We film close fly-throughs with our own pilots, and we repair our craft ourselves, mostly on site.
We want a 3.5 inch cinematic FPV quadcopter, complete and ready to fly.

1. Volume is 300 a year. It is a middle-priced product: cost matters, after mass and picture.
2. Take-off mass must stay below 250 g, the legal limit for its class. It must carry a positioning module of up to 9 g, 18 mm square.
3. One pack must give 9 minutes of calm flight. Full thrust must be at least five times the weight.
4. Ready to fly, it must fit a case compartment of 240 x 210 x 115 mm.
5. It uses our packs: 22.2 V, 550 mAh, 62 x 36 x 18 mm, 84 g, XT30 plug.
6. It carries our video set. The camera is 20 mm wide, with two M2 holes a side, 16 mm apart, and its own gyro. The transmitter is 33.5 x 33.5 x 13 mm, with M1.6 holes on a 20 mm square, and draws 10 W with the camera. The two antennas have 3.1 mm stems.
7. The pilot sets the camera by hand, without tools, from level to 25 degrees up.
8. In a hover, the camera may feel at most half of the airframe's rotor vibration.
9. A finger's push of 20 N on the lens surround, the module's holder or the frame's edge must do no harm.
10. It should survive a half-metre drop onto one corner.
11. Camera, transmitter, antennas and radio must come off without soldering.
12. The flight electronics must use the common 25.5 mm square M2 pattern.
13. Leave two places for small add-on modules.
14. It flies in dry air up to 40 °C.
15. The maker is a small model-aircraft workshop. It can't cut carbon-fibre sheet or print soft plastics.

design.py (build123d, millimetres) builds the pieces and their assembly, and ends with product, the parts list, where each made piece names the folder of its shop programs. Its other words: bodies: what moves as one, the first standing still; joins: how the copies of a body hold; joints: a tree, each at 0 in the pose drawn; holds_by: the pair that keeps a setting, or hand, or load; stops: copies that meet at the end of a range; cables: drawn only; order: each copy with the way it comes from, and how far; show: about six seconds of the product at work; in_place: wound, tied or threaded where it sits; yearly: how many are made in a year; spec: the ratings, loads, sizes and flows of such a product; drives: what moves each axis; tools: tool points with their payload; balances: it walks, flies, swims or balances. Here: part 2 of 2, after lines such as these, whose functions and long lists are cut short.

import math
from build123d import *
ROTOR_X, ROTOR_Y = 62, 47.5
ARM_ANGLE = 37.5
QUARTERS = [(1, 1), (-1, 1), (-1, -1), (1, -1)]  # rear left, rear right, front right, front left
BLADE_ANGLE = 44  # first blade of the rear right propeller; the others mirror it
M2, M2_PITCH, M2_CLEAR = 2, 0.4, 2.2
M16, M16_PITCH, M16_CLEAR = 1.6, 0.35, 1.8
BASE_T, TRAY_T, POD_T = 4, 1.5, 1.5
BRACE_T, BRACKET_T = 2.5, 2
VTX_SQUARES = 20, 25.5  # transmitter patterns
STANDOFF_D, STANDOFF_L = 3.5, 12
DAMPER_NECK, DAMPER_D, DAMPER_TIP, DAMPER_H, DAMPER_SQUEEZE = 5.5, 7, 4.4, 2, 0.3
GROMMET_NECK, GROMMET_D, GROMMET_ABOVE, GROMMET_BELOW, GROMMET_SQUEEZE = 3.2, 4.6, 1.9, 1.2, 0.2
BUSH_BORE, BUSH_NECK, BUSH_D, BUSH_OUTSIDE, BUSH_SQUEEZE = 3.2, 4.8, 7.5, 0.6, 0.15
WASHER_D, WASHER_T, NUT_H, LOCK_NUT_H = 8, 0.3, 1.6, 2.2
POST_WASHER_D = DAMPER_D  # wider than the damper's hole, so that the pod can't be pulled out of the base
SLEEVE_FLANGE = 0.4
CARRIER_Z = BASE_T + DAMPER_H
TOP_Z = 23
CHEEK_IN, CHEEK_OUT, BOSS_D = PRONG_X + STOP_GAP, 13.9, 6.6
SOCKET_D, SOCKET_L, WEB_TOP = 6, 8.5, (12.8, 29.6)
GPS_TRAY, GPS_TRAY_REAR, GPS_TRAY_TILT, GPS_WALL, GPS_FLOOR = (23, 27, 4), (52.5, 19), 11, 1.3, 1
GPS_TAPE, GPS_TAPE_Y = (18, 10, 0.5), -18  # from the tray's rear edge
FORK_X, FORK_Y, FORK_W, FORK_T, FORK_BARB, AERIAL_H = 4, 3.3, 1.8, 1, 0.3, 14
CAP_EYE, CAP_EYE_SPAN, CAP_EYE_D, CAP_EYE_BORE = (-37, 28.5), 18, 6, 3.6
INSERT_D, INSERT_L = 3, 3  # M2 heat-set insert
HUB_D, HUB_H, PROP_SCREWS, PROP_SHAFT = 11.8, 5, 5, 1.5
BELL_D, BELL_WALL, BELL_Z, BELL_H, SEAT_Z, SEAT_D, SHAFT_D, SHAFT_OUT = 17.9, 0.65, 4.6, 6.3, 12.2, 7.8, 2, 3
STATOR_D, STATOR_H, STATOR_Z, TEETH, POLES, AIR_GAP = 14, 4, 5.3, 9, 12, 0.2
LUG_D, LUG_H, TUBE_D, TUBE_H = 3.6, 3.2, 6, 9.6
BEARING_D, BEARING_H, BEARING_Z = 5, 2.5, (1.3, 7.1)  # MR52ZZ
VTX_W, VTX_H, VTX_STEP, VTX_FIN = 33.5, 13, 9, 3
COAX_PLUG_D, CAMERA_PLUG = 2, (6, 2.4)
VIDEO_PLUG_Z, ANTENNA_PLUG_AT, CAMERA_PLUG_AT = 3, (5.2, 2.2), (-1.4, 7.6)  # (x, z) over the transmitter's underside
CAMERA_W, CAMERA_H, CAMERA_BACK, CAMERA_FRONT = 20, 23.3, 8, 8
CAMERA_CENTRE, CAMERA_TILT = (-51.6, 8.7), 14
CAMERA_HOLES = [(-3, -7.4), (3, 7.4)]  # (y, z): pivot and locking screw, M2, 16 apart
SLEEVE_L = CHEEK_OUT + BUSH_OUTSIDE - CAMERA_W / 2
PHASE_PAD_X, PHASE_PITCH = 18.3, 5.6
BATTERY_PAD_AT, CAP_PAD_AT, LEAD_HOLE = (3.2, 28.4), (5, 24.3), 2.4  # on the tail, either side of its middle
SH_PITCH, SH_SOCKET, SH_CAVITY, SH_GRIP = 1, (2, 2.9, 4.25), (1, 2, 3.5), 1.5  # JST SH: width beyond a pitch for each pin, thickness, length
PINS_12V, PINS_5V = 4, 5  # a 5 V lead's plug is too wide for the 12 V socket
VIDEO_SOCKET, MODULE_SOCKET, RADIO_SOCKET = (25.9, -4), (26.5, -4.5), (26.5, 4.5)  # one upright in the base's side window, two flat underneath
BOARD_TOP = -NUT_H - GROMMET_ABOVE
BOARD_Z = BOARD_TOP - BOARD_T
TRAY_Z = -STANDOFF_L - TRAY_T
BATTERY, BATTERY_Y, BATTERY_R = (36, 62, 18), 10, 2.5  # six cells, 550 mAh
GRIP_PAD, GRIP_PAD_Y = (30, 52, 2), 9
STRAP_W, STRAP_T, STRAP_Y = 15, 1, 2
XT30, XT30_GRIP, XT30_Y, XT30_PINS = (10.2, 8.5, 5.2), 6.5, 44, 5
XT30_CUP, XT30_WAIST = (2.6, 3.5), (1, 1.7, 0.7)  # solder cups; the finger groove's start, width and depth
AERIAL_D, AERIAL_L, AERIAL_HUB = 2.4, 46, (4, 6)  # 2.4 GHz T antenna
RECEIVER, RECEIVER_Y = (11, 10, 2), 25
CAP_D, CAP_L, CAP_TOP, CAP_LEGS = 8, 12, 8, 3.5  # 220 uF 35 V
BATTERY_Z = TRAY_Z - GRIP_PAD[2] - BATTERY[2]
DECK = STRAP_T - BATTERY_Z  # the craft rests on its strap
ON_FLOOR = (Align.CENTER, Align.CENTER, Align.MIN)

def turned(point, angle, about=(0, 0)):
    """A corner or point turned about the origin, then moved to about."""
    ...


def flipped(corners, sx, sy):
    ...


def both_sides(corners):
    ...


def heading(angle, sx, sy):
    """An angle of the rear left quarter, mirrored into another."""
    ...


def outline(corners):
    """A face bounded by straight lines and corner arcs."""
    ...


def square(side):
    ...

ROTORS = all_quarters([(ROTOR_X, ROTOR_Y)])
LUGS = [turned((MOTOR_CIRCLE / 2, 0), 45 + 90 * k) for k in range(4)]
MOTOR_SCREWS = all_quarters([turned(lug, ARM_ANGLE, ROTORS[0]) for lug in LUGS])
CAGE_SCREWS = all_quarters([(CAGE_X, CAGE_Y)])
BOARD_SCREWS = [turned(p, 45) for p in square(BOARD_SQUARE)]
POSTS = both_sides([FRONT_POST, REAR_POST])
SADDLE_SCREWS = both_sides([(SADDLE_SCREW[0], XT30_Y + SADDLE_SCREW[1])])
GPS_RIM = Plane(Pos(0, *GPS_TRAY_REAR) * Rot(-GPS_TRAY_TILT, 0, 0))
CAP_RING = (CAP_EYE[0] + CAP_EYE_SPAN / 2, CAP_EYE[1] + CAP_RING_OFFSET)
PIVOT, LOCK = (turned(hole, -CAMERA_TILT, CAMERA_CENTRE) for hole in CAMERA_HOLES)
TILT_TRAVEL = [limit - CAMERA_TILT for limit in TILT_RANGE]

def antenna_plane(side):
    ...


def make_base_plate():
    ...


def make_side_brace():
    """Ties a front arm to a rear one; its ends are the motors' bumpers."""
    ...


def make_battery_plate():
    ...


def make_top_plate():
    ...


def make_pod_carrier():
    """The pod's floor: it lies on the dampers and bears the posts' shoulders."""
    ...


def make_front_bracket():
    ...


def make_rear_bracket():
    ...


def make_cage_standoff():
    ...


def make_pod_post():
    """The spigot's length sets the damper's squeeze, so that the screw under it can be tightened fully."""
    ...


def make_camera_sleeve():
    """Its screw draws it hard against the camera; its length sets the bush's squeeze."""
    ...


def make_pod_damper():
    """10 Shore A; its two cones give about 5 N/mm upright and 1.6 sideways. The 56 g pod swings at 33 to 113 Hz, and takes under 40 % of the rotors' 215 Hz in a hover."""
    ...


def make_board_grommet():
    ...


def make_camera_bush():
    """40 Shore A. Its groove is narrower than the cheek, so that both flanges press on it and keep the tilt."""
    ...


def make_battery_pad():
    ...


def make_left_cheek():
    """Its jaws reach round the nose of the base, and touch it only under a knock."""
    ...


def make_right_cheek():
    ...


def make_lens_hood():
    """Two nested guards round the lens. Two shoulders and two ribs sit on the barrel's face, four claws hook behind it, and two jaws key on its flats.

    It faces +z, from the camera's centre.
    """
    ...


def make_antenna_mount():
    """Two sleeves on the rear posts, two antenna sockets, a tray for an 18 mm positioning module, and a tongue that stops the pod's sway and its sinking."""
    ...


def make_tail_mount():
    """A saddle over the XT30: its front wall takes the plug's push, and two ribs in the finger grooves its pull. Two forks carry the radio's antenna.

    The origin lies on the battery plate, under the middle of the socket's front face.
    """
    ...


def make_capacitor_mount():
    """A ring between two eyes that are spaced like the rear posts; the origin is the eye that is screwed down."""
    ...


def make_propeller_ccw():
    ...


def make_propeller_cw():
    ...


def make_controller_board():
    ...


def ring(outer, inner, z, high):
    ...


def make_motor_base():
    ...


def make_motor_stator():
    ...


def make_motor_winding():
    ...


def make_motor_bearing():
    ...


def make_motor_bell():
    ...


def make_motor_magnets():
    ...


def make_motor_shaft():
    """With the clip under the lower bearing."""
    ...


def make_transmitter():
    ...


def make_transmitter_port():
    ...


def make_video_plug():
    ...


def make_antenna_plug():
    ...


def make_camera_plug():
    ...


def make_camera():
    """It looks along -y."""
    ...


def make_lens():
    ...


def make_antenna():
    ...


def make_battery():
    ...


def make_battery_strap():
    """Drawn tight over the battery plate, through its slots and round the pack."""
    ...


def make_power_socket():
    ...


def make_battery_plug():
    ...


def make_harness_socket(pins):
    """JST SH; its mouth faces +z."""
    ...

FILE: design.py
def make_harness_plug(pins):
    wide, thick, deep = pins * SH_PITCH + SH_CAVITY[0], *SH_CAVITY[1:]
    with BuildPart() as plug:
        with Locations((0, 0, SH_SOCKET[2] - deep)):
            Box(wide + 0.04, thick, deep, align=ON_FLOOR)
        with Locations((0, 0, SH_SOCKET[2])):
            Box(wide, SH_SOCKET[1] - 0.1, SH_GRIP, align=ON_FLOOR)
    return plug.part


def make_receiver():
    with BuildPart() as receiver:
        Box(*RECEIVER, align=ON_FLOOR)
        fillet(receiver.edges().filter_by(Axis.Z), 1)
        with Locations((0, RECEIVER[1] / 2 - 1.5, RECEIVER[2])):
            Cylinder(COAX_PLUG_D / 2, 1.6, align=ON_FLOOR)  # U.FL socket, with the antenna's plug on it
    return receiver.part


def make_radio_antenna():
    with BuildPart() as aerial:
        with BuildSketch(Plane.YZ):
            Circle(AERIAL_D / 2)
        extrude(amount=AERIAL_L / 2, both=True)
        with BuildSketch(Plane.YZ):
            Circle(AERIAL_HUB[0] / 2)
        extrude(amount=AERIAL_HUB[1] / 2, both=True)
        fillet(aerial.edges().filter_by(GeomType.CIRCLE).sort_by(Axis.X)[::5], 0.8)
    return aerial.part


def make_module_tape():
    with BuildPart() as tape:
        Box(*GPS_TAPE, align=ON_FLOOR)
    return tape.part


def make_capacitor():
    with BuildPart() as can:
        Cylinder(CAP_D / 2, CAP_L, align=ON_FLOOR)
        fillet(can.edges().filter_by(GeomType.CIRCLE), 0.5)
        with GridLocations(0, CAP_LEGS, 1, 2):
            Cylinder(0.3, 2)
    return can.part


# ---- Fasteners, bought
def make_screw(d, length, head_d, head_h, socket, rim, lobed=False):
    with BuildPart() as screw:
        with BuildSketch(Plane.XZ):
            add(outline([(0, -length, 0), (d / 2 - 0.2, -length, 0), (d / 2, 0.2 - length, 0), (d / 2, 0, 0), (head_d / 2, 0, 0), (head_d / 2, head_h, rim), (0, head_h, 0)]))
        revolve(axis=Axis.Z)
        with BuildSketch(Plane.XY.offset(head_h)):
            RegularPolygon(socket / 2, 6, major_radius=lobed)
            if lobed:
                with PolarLocations(socket / 2, 6, 30):
                    Circle(0.15 * socket, mode=Mode.SUBTRACT)
        extrude(amount=-0.65 * head_h, mode=Mode.SUBTRACT)
    return screw.part


def make_button_screw(length):
    return make_screw(M2, length, 4, 1.1, 1.3, 0.8)


def make_wafer_screw():
    """With a T5 six-lobe socket."""
    return make_screw(M2, 6, 4, 0.8, 1.5, 0.4, lobed=True)


def make_cap_screw(length):
    return make_screw(M2, length, 3.8, 2, 1.5, 0.2)


def make_clamp_screw():
    """Its low head stays 1.9 from the front propellers at every tilt; the pod's stops let it sway 1.3 there."""
    return make_screw(M2, 7, 3.8, 0.9, 1.3, 0.3)


def make_transmitter_screw():
    return make_screw(M16, 4, 3.3, 1, 1.1, 0.7)


def make_tail_screw():
    """It forms its own thread in the nylon."""
    return make_screw(M2, 6, 3.8, 1.6, 1.5, 0.7, lobed=True)


def make_washer(d):
    return ring(d, M2_CLEAR, 0, WASHER_T)


def make_nut(locking=False):
    with BuildPart() as nut:
        with BuildSketch():
            RegularPolygon(2, 6, major_radius=False)
        extrude(amount=NUT_H)
        if locking:
            with Locations((0, 0, NUT_H)):
                Cone(1.9, 1.6, LOCK_NUT_H - NUT_H, align=ON_FLOOR)
        Hole(M2 / 2)
    return nut.part


def make_insert():
    return ring(INSERT_D, M2, -INSERT_L, INSERT_L)


# ---- Places
def on_deck(x=0, y=0, z=0):
    return Pos(x, y, z + DECK)


def spot(x, y, z):
    return [x, y, z + DECK]


OVER = Rot(180, 0, 0)
MOTORS = [on_deck(sx * ROTOR_X, sy * ROTOR_Y, BASE_T) * Rot(0, 0, heading(ARM_ANGLE, sx, sy)) for sx, sy in QUARTERS]
BELLS = [on_deck(sx * ROTOR_X, sy * ROTOR_Y, BASE_T) * Rot(0, 0, heading(180 - BLADE_ANGLE, sx, sy)) for sx, sy in QUARTERS]
CAMERA = on_deck(0, *CAMERA_CENTRE) * Rot(-CAMERA_TILT, 0, 0)
CAMERA_SIDES = [CAMERA * Pos(0, *hole) * Rot(0, 90 * side, 0) for side in (1, -1) for hole in CAMERA_HOLES]
BOARD = on_deck(0, 0, BOARD_Z) * Rot(0, 0, 45)
VTX = on_deck(0, 0, TOP_Z - VTX_H)
XT30_Z = XT30[2] / 2 - STANDOFF_L
UPRIGHT_SOCKET = on_deck(*VIDEO_SOCKET, BOARD_TOP) * Rot(0, 0, 90)
FLAT_SOCKETS = [on_deck(x - SH_SOCKET[2] / 2, y, BOARD_Z - SH_SOCKET[1] / 2) * Plane.YZ.location for x, y in (RADIO_SOCKET, MODULE_SOCKET)]

if __name__ == "__main__":
    brace, standoff, post, damper, bush, grommet = make_side_brace(), make_cage_standoff(), make_pod_post(), make_pod_damper(), make_camera_bush(), make_board_grommet()
    sleeve, base, stator, winding, bearing = make_camera_sleeve(), make_motor_base(), make_motor_stator(), make_motor_winding(), make_motor_bearing()
    bell, magnets, shaft, cw, ccw = make_motor_bell(), make_motor_magnets(), make_motor_shaft(), make_propeller_cw(), make_propeller_ccw()
    short, motor_screw, cage_screw = make_wafer_screw(), make_button_screw(9), make_button_screw(10)
    prop_screw, clamp_screw, board_screw = make_cap_screw(7), make_clamp_screw(), make_cap_screw(14)
    antenna, washer, nut, lock_nut, small_screw = make_antenna(), make_washer(POST_WASHER_D), make_nut(), make_nut(locking=True), make_transmitter_screw()
    wide_socket, coax_plug, tail_screw = make_harness_socket(PINS_5V), make_antenna_plug(), make_tail_screw()
    assembly = Compound(children=[
        on_deck() * make_base_plate(),  # Base plate-1
        *[on_deck(z=-BRACE_T) * Rot(0, 0, turn) * brace for turn in (0, 180)],  # Side brace
        on_deck(z=TRAY_Z) * make_battery_plate(),  # Battery plate-1
        on_deck(z=CARRIER_Z) * make_pod_carrier(),  # Pod carrier-1
        on_deck(z=TOP_Z) * make_top_plate(),  # Top plate-1
        on_deck(z=BASE_T) * make_front_bracket(),  # Front bracket-1
        on_deck(z=BASE_T) * make_rear_bracket(),  # Rear bracket-1
        *[on_deck(*p, -STANDOFF_L) * standoff for p in CAGE_SCREWS],  # Cage standoff
        *[on_deck(*p, -DAMPER_H) * post for p in POSTS],  # Pod post
        *[on_deck(*p) * damper for p in POSTS],  # Pod damper
        on_deck() * make_left_cheek(),  # Left cheek-1
        on_deck() * make_right_cheek(),  # Right cheek-1
        on_deck() * make_antenna_mount(),  # Antenna mount-1
        on_deck(*CAP_EYE, BASE_T) * make_capacitor_mount(),  # Capacitor mount-1
        CAMERA * make_camera(),  # Camera-1
        CAMERA * make_lens(),  # Lens-1
        CAMERA * Rot(90, 0, 0) * make_lens_hood(),  # Lens hood-1
        *[side * Pos(0, 0, CHEEK_IN + BUSH_SQUEEZE) * bush for side in CAMERA_SIDES],  # Camera bush
        *[side * Pos(0, 0, CAMERA_W / 2) * sleeve for side in CAMERA_SIDES],  # Camera sleeve
        VTX * make_transmitter(),  # Transmitter-1
        VTX * make_transmitter_port(),  # Transmitter port-1
        VTX * make_video_plug(),  # Video plug-1
        *[VTX * Pos(x, VTX_W / 2, z) * coax_plug for x, z in both_sides([ANTENNA_PLUG_AT])],  # Antenna plug
        VTX * Pos(CAMERA_PLUG_AT[0], -VTX_W / 2, CAMERA_PLUG_AT[1]) * make_camera_plug(),  # Camera plug-1
        on_deck() * GPS_RIM.location * Pos(0, GPS_TAPE_Y, GPS_FLOOR - GPS_TRAY[2]) * make_module_tape(),  # Module tape-1
        *[on_deck() * antenna_plane(side).location * antenna for side in (1, -1)],  # Antenna
        *[motor * base for motor in MOTORS],  # Motor base
        *[motor * stator for motor in MOTORS],  # Motor stator
        *[motor * winding for motor in MOTORS],  # Motor winding
        *[motor * Pos(0, 0, z) * bearing for motor in MOTORS for z in BEARING_Z],  # Motor bearing
        *[place * bell for place in BELLS],  # Motor bell
        *[place * magnets for place in BELLS],  # Motor magnets
        *[place * shaft for place in BELLS],  # Motor shaft
        *[place * Pos(0, 0, SEAT_Z) * cw for place in BELLS[0::2]],  # Propeller CW
        *[place * Pos(0, 0, SEAT_Z) * ccw for place in BELLS[1::2]],  # Propeller CCW
        BOARD * make_controller_board(),  # Controller board-1
        *[on_deck(*p, BOARD_Z) * grommet for p in BOARD_SCREWS],  # Board grommet
        UPRIGHT_SOCKET * make_harness_socket(PINS_12V),  # Upright socket-1
        *[place * wide_socket for place in FLAT_SOCKETS],  # Flat socket
        UPRIGHT_SOCKET * make_harness_plug(PINS_12V),  # Harness plug-1
        FLAT_SOCKETS[0] * make_harness_plug(PINS_5V),  # Radio plug-1
        on_deck(*CAP_RING, CAP_TOP - CAP_L) * make_capacitor(),  # Capacitor-1
        on_deck(0, RECEIVER_Y, -STANDOFF_L) * make_receiver(),  # Receiver-1
        on_deck(0, XT30_Y, XT30_Z) * make_power_socket(),  # Power socket-1
        on_deck(0, XT30_Y + XT30[1], XT30_Z) * make_battery_plug(),  # Battery plug-1
        on_deck(0, XT30_Y, -STANDOFF_L) * make_tail_mount(),  # Tail mount-1
        on_deck(0, XT30_Y + FORK_Y, AERIAL_H - STANDOFF_L) * make_radio_antenna(),  # Radio antenna-1
        on_deck(0, GRIP_PAD_Y, TRAY_Z - GRIP_PAD[2]) * make_battery_pad(),  # Battery pad-1
        on_deck(0, BATTERY_Y, BATTERY_Z) * make_battery(),  # Battery-1
        on_deck(0, STRAP_Y) * make_battery_strap(),  # Battery strap-1
        *[on_deck(*p, -BRACE_T) * OVER * motor_screw for p in MOTOR_SCREWS],  # Motor screw
        *[place * Pos(x, 0, SEAT_Z + HUB_H) * prop_screw for place in BELLS for x in (-PROP_SCREWS / 2, PROP_SCREWS / 2)],  # Propeller screw
        *[on_deck(x, y, BASE_T + BRACKET_T * (x > 0)) * cage_screw for x, y in CAGE_SCREWS],  # Cage screw
        *[on_deck(*p, TOP_Z + POD_T) * short for p in POSTS],  # Frame screw
        *[on_deck(*p, -DAMPER_H - WASHER_T) * OVER * short for p in POSTS],  # Frame screw
        *[on_deck(*p, TRAY_Z) * OVER * short for p in CAGE_SCREWS],  # Frame screw
        *[on_deck(*p, TRAY_Z) * OVER * tail_screw for p in SADDLE_SCREWS],  # Tail screw
        *[side * Pos(0, 0, CAMERA_W / 2 + SLEEVE_L + SLEEVE_FLANGE) * clamp_screw for side in CAMERA_SIDES],  # Clamp screw
        on_deck(*CAP_EYE, -WASHER_T) * OVER * clamp_screw,  # Clamp screw-5
        *[on_deck(*p, -DAMPER_H - WASHER_T) * washer for p in POSTS],  # Post washer
        on_deck(*CAP_EYE, -WASHER_T) * make_washer(WASHER_D),  # Washer-1
        on_deck(*CAP_EYE, BASE_T + INSERT_L) * make_insert(),  # Insert-1
        *[on_deck(*p, BASE_T) * board_screw for p in BOARD_SCREWS],  # Board screw
        *[on_deck(*p) * OVER * nut for p in BOARD_SCREWS],  # Board nut
        *[on_deck(*p, BOARD_Z - GROMMET_BELOW) * OVER * lock_nut for p in BOARD_SCREWS],  # Lock nut
        *[on_deck(*p, TOP_Z + POD_T) * small_screw for p in square(VTX_SQUARES[0])],  # Transmitter screw
    ])


# ---- Wiring
MOTOR_LEAD, POWER_LEAD, SIGNAL_LEAD, COAX = 1.3, 2.2, 0.7, 1.1
LEAD_EXIT = [(5.6, 7.4, 1.3), (9, 6.4, 1.3)]  # distance from the rotor, height, spread
LEAD_PAIR = [(13.5, 5.4, 1.3), (17.6, 5.5, 1), (21.3, 4.1, 0.7), (23.7, 1, 0.7), (25.8, -2.4, 0.7), (30, -4.5, 0.9), (36, -3.9, 1.3)]
LEAD_MIDDLE = [(13.5, 5.7, 0), (17.8, 6.4, 0), (22, 5, 0), (24.7, 1.6, 0), (26.9, -1.6, 0), (30.8, -3.4, 0), (36, -3.2, 0)]
LEAD_OVER_EDGE = [(52.7, 38.4, 5.4, 245), (52.2, 34, 5, 265), (51.8, 29.6, 2.5, 255), (49.5, 25.4, -1, 230), (44.5, 22, -2.9, 205), (36, 19.8, -3, 200)]  # x, y, z, heading


def lead(d, finish, points, bodies=()):
    """A cable through points over the deck; it lies on the frame unless bodies names others for its first points."""
    p = [Vector(*q) for q in points]
    ways = [((p[min(k + 1, len(p) - 1)] - p[k]).normalized() if k < len(p) - 1 else Vector()) + ((p[k] - p[k - 1]).normalized() if k else Vector()) for k in range(len(p))]
    names = [*bodies, *["frame"] * len(p)]
    return {"d": d, "finish": finish, "through": [[name, spot(*q), list(way.normalized())] for name, q, way in zip(names, points, ways)]}


def motor_leads(sx, sy):
    """Three 24 AWG leads: along the arm, down through its slot and round the standoff to pads under the board's edge."""
    z = BOARD_Z - MOTOR_LEAD / 2
    bypass = {-1: [(26.5, 13.4), (21.5, 10.8)], 0: [(24.5, 19.6), (18.2, 17.5)], 1: [(23.6, 21.4), (15, 20)]}
    for k in (-1, 0, 1):
        on_arm = lambda rows: [turned((-r, k * spread, h), ARM_ANGLE, ROTORS[0]) for r, h, spread in rows]
        points = on_arm(LEAD_EXIT)
        if (sx, sy) == (1, -1):  # the front bracket covers this arm's slot, so the leads go over its edge
            points += [turned((0, -k * (MOTOR_LEAD + 0.15), h), way, (x, y)) for x, y, h, way in LEAD_OVER_EDGE]
        else:
            points += on_arm(LEAD_PAIR if k else LEAD_MIDDLE)
        points += [(*p, z) for p in bypass[k]] + [turned((PHASE_PAD_X, k * PHASE_PITCH, z), 45)]
        yield lead(MOTOR_LEAD, "black silicone", flipped(points, sx, sy))


def ribbon(colours, rows):
    """Wires side by side; each row is a point and the step from wire to wire there."""
    for k, colour in enumerate(colours):
        yield lead(SIGNAL_LEAD, colour + " silicone", [tuple(Vector(*p) + Vector(*across) * (k - (len(colours) - 1) / 2)) for p, across in rows])


def antenna_lead(side):
    """Its loop lets the top deck be plugged 25 mm above its seat."""
    stem, (x, z) = antenna_plane(1), ANTENNA_PLUG_AT
    z += TOP_Z - VTX_H
    loop = [(12, 29.6, 11.2), (12.4, 33.8, 9), (11.7, 39, 9.2), (7.5, 41.4, 10), (3.4, 38.4, 11), (3.3, 32, z), (4.4, 24, z)]
    return lead(COAX, "black plastic", flipped([*(tuple(stem.from_local_coords((0, 0, -SOCKET_L - d))) for d in (0, 2)), *loop, (x, VTX_W / 2 + 1.5, z)], side, 1))


def video_leads():
    """From the transmitter's back, in front of the left rear post and down to the board, with a bow of slack across the dampers.

    Pins 1 to 4 of both plugs: red 12 V, black ground, white serial to the transmitter, grey serial from it. The transmitter's pins 5 and 6 are empty.
    """
    z, plug = TOP_Z - VTX_H + VIDEO_PLUG_Z, BOARD_TOP + SH_SOCKET[2] + SH_GRIP
    return ribbon(("grey", "white", "black", "red"), [
        ((SH_PITCH, VTX_W / 2 + 1, z), (1, 0, 0)), ((0.2, 21, z), (0.9, 0, 0)), ((-1.9, 25.2, 14.8), (0.8, 0, 0)), ((-1.6, 24.8, 19.6), (0.75, 0.2, -0.2)), ((2.4, 20.4, 20.2), (0.3, 0.3, -0.7)),
        ((8, 18.9, 18.6), (0, 0, -0.8)), ((15, 18.9, 16.6), (0, 0, -0.8)), ((21.5, 13.5, 14.6), (-0.2, -0.2, -0.8)), ((24.6, 5, 13.6), (0, -0.2, -0.8)),
        ((25.9, -1.8, 11), (0, 0.6, -0.6)), ((*VIDEO_SOCKET, plug + 4), (0, 1, 0)), ((*VIDEO_SOCKET, plug), (0, 1, 0))])


def radio_leads():
    """Soldered to the receiver and plugged into the board from the side, once the battery plate is on. The plug's fifth pin is empty."""
    z, plug = RECEIVER[2] - STANDOFF_L + SIGNAL_LEAD / 2, RADIO_SOCKET[0] + SH_SOCKET[2] / 2 + SH_GRIP
    row = RADIO_SOCKET[1] + SH_PITCH / 2, BOARD_Z - SH_SOCKET[1] / 2
    return ribbon(("red", "black", "yellow", "white"), [
        ((RECEIVER[0] / 2 - 1, RECEIVER_Y - 2, z), (0, 1.3, 0)), ((12, 23, z), (0, 0.9, 0)), ((22, 21.5, z), (0.2, 0.8, 0)), ((31, 18, -9.2), (0.6, 0.6, 0)), ((36.5, 11.5, -8), (0.8, 0, 0)),
        ((35.6, 6.8, -7), (0.6, -0.6, 0)), ((plug + 1.6, *row), (0, -SH_PITCH, 0)), ((plug, *row), (0, -SH_PITCH, 0))])


def radio_coax():
    y, z = XT30_Y + FORK_Y - AERIAL_HUB[0] / 2, AERIAL_H - STANDOFF_L
    return lead(COAX, "black plastic", [(0, y, z), (0, 41, z - 0.6), (0, 37.5, -2.5), (0, 35, -7), (0, 31.5, -9), (0, RECEIVER_Y + RECEIVER[1] / 2 - 0.5, -9.1)])


def power_leads(side, colour):
    """The pack's lead; the socket's 18 AWG lead, in a half loop that leaves the board free on its grommets; the capacitor's lead."""
    x, rear, plug, bend = side * XT30_PINS / 2, BATTERY_Y + BATTERY[1] / 2, XT30_Y + XT30[1] + XT30_GRIP, 8
    loop = [(x, *turned((bend, 0), angle, (plug + 3, XT30_Z - bend))) for angle in (-90, -60, -30, 0, 30, 60, 90)]
    yield lead(POWER_LEAD, colour, [(x, rear, XT30_Z - 2 * bend), *loop, (x, plug, XT30_Z)])
    (pad_x, pad_y), cup, z = BATTERY_PAD_AT, XT30_Y - XT30_CUP[1] + 1.1, BOARD_Z - POWER_LEAD / 2
    radius = (cup - pad_y) / 2
    bow = [(*turned((radius, 0), 30 * k - 90, (pad_x + 2, pad_y + radius)), z + (XT30_Z - z) * k / 6) for k in range(7)]
    yield lead(POWER_LEAD, colour, flipped([(pad_x, pad_y, z), *bow, (XT30_PINS / 2, cup, XT30_Z)], side, 1))
    leg = (CAP_RING[0], CAP_RING[1] - side * CAP_LEGS / 2)
    yield lead(1.1, colour, [(*leg, CAP_TOP - CAP_L - 1), (leg[0] + 3.5, leg[1] - 0.8, -8), (-14, 24.5 - 1.5 * side, -7.9),
                             (side * CAP_PAD_AT[0] - 4.5 + 0.5 * side, CAP_PAD_AT[1] - 0.5 * (1 + side), -7), (side * CAP_PAD_AT[0], CAP_PAD_AT[1], BOARD_Z - 0.5)])


def camera_lead():
    start, (x, z) = turned((CAMERA_BACK - 2, 9.2), -CAMERA_TILT, CAMERA_CENTRE), CAMERA_PLUG_AT
    coil = [(1.4 + (x - 1.4) * k / 8, *turned((0, 6.4), -45 * k, (-26.4, 15.2))) for k in range(9)]
    return lead(2, "black fabric", [(1.4, *start), (1.4, -35, 19.4), *coil, (x, -VTX_W / 2 - 1, TOP_Z - VTX_H + z)], ["camera"])


def copies(name, *numbers):
    return [f"{name}-{n}" for n in numbers]


def thread(male, d, pitch, start, end):
    return {"male": male, "d": d, "pitch": pitch, "from": list(start), "to": list(end)}


def screw(d, pitch, length, head, grams, material="titanium", finish="titanium"):
    return {"bought": f"{head} screw M{d} x {length}, {material}, with locking patch", "material": material, "finish": finish, "grams": grams,
            "threads": [thread(True, d, pitch, (0, 0, 0), (0, 0, -length))]}


def made(folder, material, finish):
    return {"folder": folder, "material": material, "finish": finish}


def light_nut(name, high, grams):
    return unit(f"{name} M2, aluminium", "aluminium 7075", "black anodised", grams, threads=[thread(False, M2, M2_PITCH, (0, 0, 0), (0, 0, high))])


def unit(name, material, finish, grams, **more):
    return {"bought": name, "material": material, "finish": finish, "grams": grams, **more}


def step(put, way, travel):
    return {"put": put, "from": list(way), "travel": travel}


FOUR, UP, DOWN, LEFT, RIGHT, REAR = (1, 2, 3, 4), (0, 0, 1), (0, 0, -1), (1, 0, 0), (-1, 0, 0), (0, 1, 0)
AHEAD = (0, *turned((-1, 0), -CAMERA_TILT))
CARBON = "phenolic laminate", "#202022 plastic"
PRINTED = "PA12", "#2b2b2d plastic"
SOFT = "silicone", "#262626 rubber"
MOTOR = "brushless outrunner motor 1404, 2900 KV, 25 V, 10.45 A, shaft 1.5"
CAMERA_UNIT, VTX_UNIT = "4K FPV camera, 1/1.3 inch sensor with gyro", "digital video transmitter 33.5 x 33.5, 7.4 to 26.4 V, 10 W"
PACK = "lithium polymer flight battery 6S 22.2 V 550 mAh 95C, XT30 lead"
PROPELLER = "three-blade propeller 3.5 x 2.5 inch, T-mount, "
ROTOR_NAMES = ["rear left rotor", "rear right rotor", "front right rotor", "front left rotor"]
PROPELLERS = ["Propeller CW-1", "Propeller CCW-1", "Propeller CW-2", "Propeller CCW-2"]
SPINS = [-1, 1, -1, 1]


def motor_parts(n):
    return [f"Motor {part}-{n}" for part in ("base", "stator", "winding", "bell", "magnets", "shaft")] + copies("Motor bearing", 2 * n - 1, 2 * n)


def mount_motor(n):
    return [step(motor_parts(n), UP, 20), step(copies("Motor screw", *range(4 * n - 3, 4 * n + 1)), DOWN, 15)]


def spin(turns):
    return {name: way * 360 * turns for name, way in zip(ROTOR_NAMES, SPINS)}


product = {
    "name": "3.5 inch cinematic FPV quadcopter",
    "yearly": 300,
    "pieces": {
        "Base plate": made("base_plate", *CARBON),
        "Side brace": made("side_brace", *CARBON),
        "Battery plate": made("battery_plate", *CARBON),
        "Pod carrier": made("pod_carrier", *CARBON),
        "Top plate": made("top_plate", *CARBON),
        "Front bracket": made("front_bracket", *CARBON),
        "Rear bracket": made("rear_bracket", *CARBON),
        "Cage standoff": made("cage_standoff", "aluminium 7075-T6", "aluminium"),
        "Pod post": made("pod_post", "aluminium 7075-T6", "aluminium"),
        "Camera sleeve": made("camera_sleeve", "aluminium 7075-T6", "aluminium"),
        "Pod damper": made("pod_damper", *SOFT),
        "Camera bush": made("camera_bush", *SOFT),
        "Board grommet": made("board_grommet", *SOFT),
        "Battery pad": made("battery_pad", "foam", "black rubber"),
        "Left cheek": made("left_cheek", *PRINTED),
        "Right cheek": made("right_cheek", *PRINTED),
        "Lens hood": made("lens_hood", *PRINTED),
        "Antenna mount": made("antenna_mount", "PA12", "#505053 plastic"),
        "Capacitor mount": made("capacitor_mount", "PA12", "#141415 plastic"),
        "Tail mount": made("tail_mount", *PRINTED),
        "Controller board": made("controller_board", "FR4", "black plastic"),
        "Propeller CW": unit(PROPELLER + "clockwise", "PC", "clear", 1.75),
        "Propeller CCW": unit(PROPELLER + "anticlockwise", "PC", "clear", 1.75),
        "Motor base": unit(MOTOR, "aluminium 7075", "black anodised", 1.0, threads=[thread(False, M2, M2_PITCH, (*p, 0), (*p, LUG_H)) for p in LUGS]),
        "Motor stator": unit(MOTOR, "electrical steel", "#3a4038 paint", 2.0),
        "Motor winding": unit(MOTOR, "copper", "copper", 1.9),
        "Motor bearing": unit(MOTOR, "bearing steel", "steel", 0.25),
        "Motor bell": unit(MOTOR, "aluminium and steel", "#38383b paint", 2.0,
                           threads=[thread(False, M2, M2_PITCH, (x, 0, SEAT_Z), (x, 0, TUBE_H + 0.2)) for x in (-PROP_SCREWS / 2, PROP_SCREWS / 2)]),
        "Motor magnets": unit(MOTOR, "neodymium", "nickel", 1.6),
        "Motor shaft": unit(MOTOR, "steel", "steel", 0.34),
        "Camera": unit(CAMERA_UNIT, "aluminium", "#343436 paint", 15.4,
                       threads=[thread(False, M2, M2_PITCH, (s * CAMERA_W / 2, *h), (s * (CAMERA_W / 2 - 3.2), *h)) for s in (1, -1) for h in CAMERA_HOLES]),
        "Lens": unit(CAMERA_UNIT, "glass", "#101014 plastic", 1.0),
        "Transmitter": unit(VTX_UNIT, "aluminium", "#58585b paint", 15.3,
                            threads=[thread(False, M16, M16_PITCH, (*p, VTX_H), (*p, VTX_H - 3.5)) for p in square(VTX_SQUARES[0])]),
        "Transmitter port": unit(VTX_UNIT, "stainless steel", "chrome", 0.3),
        "Video plug": unit("six-pin 1.0 mm plug of the video harness", "nylon", "white plastic", 0.1),
        "Antenna": unit("5.8 GHz antenna with coaxial lead", "plastic", "#333335 plastic", 2.1),
        "Antenna plug": unit("push-on coaxial plug of the antenna's lead", "brass", "gold", 0.04),

        "Camera plug": unit("micro-coaxial plug of the camera's lead", "nylon", "black plastic", 0.05),
        "Upright socket": unit("JST BM04B-SRSS-TB socket, 1 A", "nylon", "white plastic", 0.1),
        "Flat socket": unit("JST SM05B-SRSS-TB socket, 1 A", "nylon", "white plastic", 0.12),
        "Harness plug": unit("JST SHR-04V-S plug", "nylon", "white plastic", 0.05),
        "Radio plug": unit("JST SHR-05V-S plug", "nylon", "white plastic", 0.06),
        "Module tape": unit("double-sided acrylic foam tape 18 x 10 x 0.5", "foam", "#505053 rubber", 0.07),  # holds the positioning module in its tray
        "Capacitor": unit("low-ESR electrolytic capacitor 220 uF 35 V, 8 x 12", "aluminium", "black plastic", 1.0),
        "Receiver": unit("2.4 GHz radio receiver with U.FL socket, 5 V 0.1 A", "FR4", "black plastic", 0.4),
        "Radio antenna": unit("2.4 GHz T antenna, 46 mm, with coaxial lead", "plastic", "black plastic", 0.5),
        "Power socket": unit("XT30 connector, male, 15 A (30 A in bursts)", "nylon", "black plastic", 0.9),
        "Battery plug": unit("XT30 connector, female, 15 A (30 A in bursts)", "nylon", "black plastic", 0.9),
        "Battery": unit(PACK, "lithium polymer", "#232326 plastic", 84),
        "Battery strap": unit("hook-and-loop battery strap 15 x 180", "fabric", "black fabric", 2.0),
        "Frame screw": screw(M2, M2_PITCH, 6, "wafer head", 0.12),
        "Motor screw": screw(M2, M2_PITCH, 9, "button head", 0.15),
        "Cage screw": screw(M2, M2_PITCH, 10, "button head", 0.16),
        "Clamp screw": screw(M2, M2_PITCH, 7, "low head", 0.13),
        "Propeller screw": screw(M2, M2_PITCH, 7, "socket cap", 0.14),
        "Transmitter screw": screw(M16, M16_PITCH, 4, "button head", 0.1, "steel", "blackened steel"),
        "Board screw": screw(M2, M2_PITCH, 14, "socket cap", 0.25),
        "Board nut": light_nut("hexagon nut", NUT_H, 0.05),
        "Lock nut": light_nut("nylon-insert nut", LOCK_NUT_H, 0.06),
        "Tail screw": {"bought": "TAPPING 2x6"},
        "Post washer": unit("wide shim washer 2.2 x 7 x 0.3", "stainless steel", "stainless steel", 0.08),
        "Insert": {"bought": "INSERT M2x3"},
        "Washer": unit("wide shim washer 2.2 x 8 x 0.3", "stainless steel", "stainless steel", 0.11),
    },
    "bodies": {
        "frame": ["Base plate-1"],
        "camera": ["Camera-1", "Lens-1", "Lens hood-1", *copies("Camera bush", *FOUR), *copies("Camera sleeve", *FOUR), *copies("Clamp screw", *FOUR)],
        **{name: [f"Motor bell-{n}", f"Motor magnets-{n}", f"Motor shaft-{n}", propeller, *copies("Propeller screw", 2 * n - 1, 2 * n)]
           for n, name, propeller in zip(FOUR, ROTOR_NAMES, PROPELLERS)},
    },
    "joins": [
        ["Left cheek-1", "Pod post-1", "press"], ["Right cheek-1", "Pod post-4", "press"],
        ["Antenna mount-1", "Pod post-2", "press"], ["Antenna mount-1", "Pod post-3", "press"],
        ["Antenna-1", "Antenna mount-1", "press"], ["Antenna-2", "Antenna mount-1", "press"],
        ["Lens hood-1", "Camera-1", "snap"],
        ["Capacitor-1", "Capacitor mount-1", "snap"],
        ["Insert-1", "Capacitor mount-1", "press"],  # melted in
        ["Radio antenna-1", "Tail mount-1", "snap"],
        *[[socket, "Controller board-1", "solder"] for socket in ("Upright socket-1", "Flat socket-1", "Flat socket-2")],
        # plugged by hand and held by their contacts
        *[[plug, "Transmitter-1", "press"] for plug in ("Video plug-1", "Antenna plug-1", "Antenna plug-2", "Camera plug-1")],
        ["Harness plug-1", "Upright socket-1", "press"], ["Radio plug-1", "Flat socket-1", "press"], ["Battery plug-1", "Power socket-1", "press"],
        ["Receiver-1", "Battery plate-1", "glue"], ["Battery pad-1", "Battery plate-1", "glue"],  # double-sided tape
        ["Module tape-1", "Antenna mount-1", "glue"],
        ["Battery strap-1", "Battery plate-1", "tie"], ["Battery strap-1", "Battery-1", "tie"],  # buckled and closed by hook and loop
    ],
    "joints": [
        *[{"name": name, "type": "hinge", "on": "frame", "moves": name, "at": spot(*p, BASE_T + STATOR_Z), "axis": list(UP)} for name, p in zip(ROTOR_NAMES, ROTORS)],
        {"name": "camera tilt", "type": "hinge", "on": "frame", "moves": "camera", "at": spot(0, *PIVOT), "axis": list(RIGHT), "range": TILT_TRAVEL,
         "holds_by": ["Camera bush-2", "Left cheek-1"]},  # the right cheek's bush holds and stops alike
    ],
    "stops": [{"joint": "camera tilt", "at": end, "between": ["Camera bush-2", "Left cheek-1"]} for end in TILT_TRAVEL],
    # 2900 rpm/V gives 3.3 mN m an ampere: 34 mN m at 10.45 A, and 64,000 rpm unloaded at 22.2 V.
    # With its propeller a motor hovers at 13,000 rpm and 2 A; at 10.45 A it gives 35,000 rpm and 4.4 N, seven times its share of the weight.
    "drives": [{"joint": name, "by": [f"Motor stator-{n}", f"Motor bell-{n}"], "rated": 0.02, "peak": 0.034, "speed": 384000, "brake": False}
               for n, name in zip(FOUR, ROTOR_NAMES)],
    "tools": [{"on": "Antenna mount-1", "at": spot(0, 40, 20), "payload_kg": 0.009}],
    "balances": True,
    # Battery rail, 22.2 V (25.2 full): pack > XT30 > 18 AWG leads > board tail > shunt > four bridges and both converters. The 220 uF capacitor lies across the tail.
    #   2.3 A in a hover. Four motors at their limit would take 30 A, the XT30's rating in bursts; the flight controller reads the shunt and eases the throttle at 28 A.
    #   As is usual for flight packs there is no fuse or cut-off: the pack is charged off the craft, and the controller warns at 21 V.
    # 12 V rail, 1.5 A, step-down converter on the board: transmitter and camera (0.83 A), clear of the bridges' braking surges.
    # 5 V rail, 1 A, step-down converter on the board: receiver (0.1 A), positioning module (0.1 A) and both 3.3 V regulators.
    # 3.3 V rail, 0.5 A, through a diode from the 5 V rail or from USB: flight controller, inertial sensor and the shunts' amplifiers.
    # Second 3.3 V rail, 0.5 A, from the 5 V rail alone: the four motor controllers.
    # Each motor: its own controller and six-transistor bridge, three leads from the board's edge that faces its arm.
    #   A 1 milliohm shunt under the bridge, read at its pads by an amplifier, ends each pulse at 11 A, on a throttle step or with a blocked propeller alike; the controller reads it too and holds 10.45 A.
    #   It has no brake or encoder: the bridge brakes it, and three comparators find the zero crossings of its back voltage against a resistor star.
    # Transmitter: four-wire harness (12 V, ground, serial both ways), plugged at both ends, with four pins at the board. It feeds the camera and both antennas by plugged coaxial leads.
    # Receiver: four-wire harness (5 V, ground, serial both ways) with a five-pin plug, and a coaxial lead to the T antenna over the tail.
    #   Its arming switch stops the bridges; so does loss of link, unless a positioning module is fitted to fly home by. The XT30 isolates all.
    # Positioning module, the payload: its own lead takes 5 V, ground and serial both ways from the second flat five-pin socket, which is wired like the receiver's.
    # USB-C, for setting up: a TVS array at the socket guards both data lines and its 5 V. It feeds only the first 3.3 V rail; all else needs the pack.
    "cables": [
        *[wire for sx, sy in QUARTERS for wire in motor_leads(sx, sy)],
        *power_leads(1, "red silicone"), *power_leads(-1, "black silicone"),
        *video_leads(), *radio_leads(), radio_coax(), camera_lead(), antenna_lead(1), antenna_lead(-1),
    ],
    "order": [
        {"put": ["Base plate-1"]},
        step(copies("Pod damper", *FOUR), UP, 10),
        step(["Side brace-1"], DOWN, 10), *mount_motor(1), *mount_motor(4),
        step(["Side brace-2"], DOWN, 10), *mount_motor(2), *mount_motor(3),
        {"group": "capacitor", "steps": [{"put": ["Capacitor mount-1"]}, step(["Insert-1"], UP, 10), step(["Capacitor-1"], DOWN, 20)]},
        step(["@capacitor"], UP, 20),
        step(["Washer-1"], DOWN, 10),
        step(["Clamp screw-5"], DOWN, 15),
        step(["Front bracket-1", "Rear bracket-1"], UP, 10),
        step(copies("Cage standoff", *FOUR), DOWN, 15),
        step(copies("Cage screw", *FOUR), UP, 15),
        {"group": "pod floor", "steps": [{"put": ["Pod carrier-1"]},
                                         *[{"put": [cheek], "path": [[0, 0, 2], [12 * side, 0, 0]]} for cheek, side in (("Left cheek-1", 1), ("Right cheek-1", -1))]]},
        {"put": ["@pod floor"], "path": [[0, -13, 0], [0, 0, 20]]},
        step(["Antenna mount-1"], UP, 25),
        step(copies("Pod post", *FOUR), UP, 30),
        step(copies("Post washer", *FOUR), DOWN, 10),
        step(copies("Frame screw", 5, 6, 7, 8), DOWN, 15),
        step(copies("Board screw", *FOUR), UP, 20),
        step(copies("Board nut", *FOUR), DOWN, 15),
        {"group": "board", "steps": [{"put": ["Controller board-1"]}, step(["Upright socket-1"], UP, 10), step(copies("Flat socket", 1, 2), DOWN, 10),
                                     step(copies("Board grommet", *FOUR), UP, 10)]},
        step(["@board"], DOWN, 15),
        step(copies("Lock nut", *FOUR), DOWN, 10),  # the motors', capacitor's and XT30's leads are soldered now: all their pads face down, into the open
        step(copies("Camera bush", 1, 2), LEFT, 10),
        step(copies("Camera bush", 3, 4), RIGHT, 10),
        step(["Camera-1", "Lens-1"], AHEAD, 30),
        step(copies("Camera sleeve", 1, 2), LEFT, 10),
        step(copies("Camera sleeve", 3, 4), RIGHT, 10),
        step(copies("Clamp screw", 1, 2), LEFT, 12),
        step(copies("Clamp screw", 3, 4), RIGHT, 12),
        *[step([f"Antenna-{n}"], antenna_plane(side).z_dir, 15) for n, side in ((1, 1), (2, -1))],
        step(["Module tape-1"], UP, 10),
        {"group": "top deck", "steps": [{"put": ["Transmitter-1", "Transmitter port-1"]}, step(["Top plate-1"], UP, 10), step(copies("Transmitter screw", *FOUR), UP, 10),
                                        step(["Video plug-1", *copies("Antenna plug", 1, 2)], REAR, 8), step(["Camera plug-1"], (0, -1, 0), 8)]},
        step(["@top deck"], UP, 25),
        step(copies("Frame screw", *FOUR), UP, 12),
        step(["Harness plug-1"], UP, 10),
        step(["Lens hood-1"], AHEAD, 12),
        {"group": "battery deck", "steps": [{"put": ["Battery plate-1"]}, step(["Receiver-1"], UP, 10), step(["Battery pad-1"], DOWN, 10)]},
        step(["@battery deck"], DOWN, 20),
        step(copies("Frame screw", 9, 10, 11, 12), DOWN, 12),
        step(["Radio plug-1"], LEFT, 8),
        step(["Power socket-1"], UP, 6),  # it hangs on its leads from the board, and is laid on the plate's tail
        step(["Tail mount-1"], UP, 8),
        step(copies("Tail screw", 1, 2), DOWN, 10),
        step(["Radio antenna-1"], UP, 6),
        step(PROPELLERS, UP, 15),
        step(copies("Propeller screw", *range(1, 9)), UP, 12),
        step(["Battery-1"], DOWN, 20),
        {"put": ["Battery strap-1"], "in_place": "threaded"},
        step(["Battery plug-1"], REAR, 12),
    ],
    "show": [
        {"move": {"camera tilt": TILT_TRAVEL[0]}, "seconds": 0.8},
        {"move": {"camera tilt": TILT_TRAVEL[1]}, "seconds": 1.2},
        {"move": {**spin(2), "camera tilt": 0}, "seconds": 1.5},
        {"move": spin(10), "seconds": 3, "steady": True},
    ],
    # Loads: the most thrust that such a rotor gives, the pack's pull under that thrust, and a finger on a brace, the module tray and the hood.
    "spec": {"grams": 240.5, "volts": 22.2, "run_hours": 0.15, "loads": [
        *[{"on": f"Motor base-{n}", "newtons": 4.5, "way": list(UP)} for n in FOUR],
        {"on": "Battery plate-1", "newtons": 6, "way": list(DOWN), "at": spot(0, STRAP_Y, TRAY_Z)},
        {"on": "Side brace-1", "newtons": 20, "way": list(DOWN), "at": spot(58.3, 0, 0)},
        {"on": "Antenna mount-1", "newtons": 20, "way": list(DOWN), "at": spot(0, *GPS_TRAY_REAR)},
        {"on": "Lens hood-1", "newtons": 20, "way": list(REAR)}]},
}
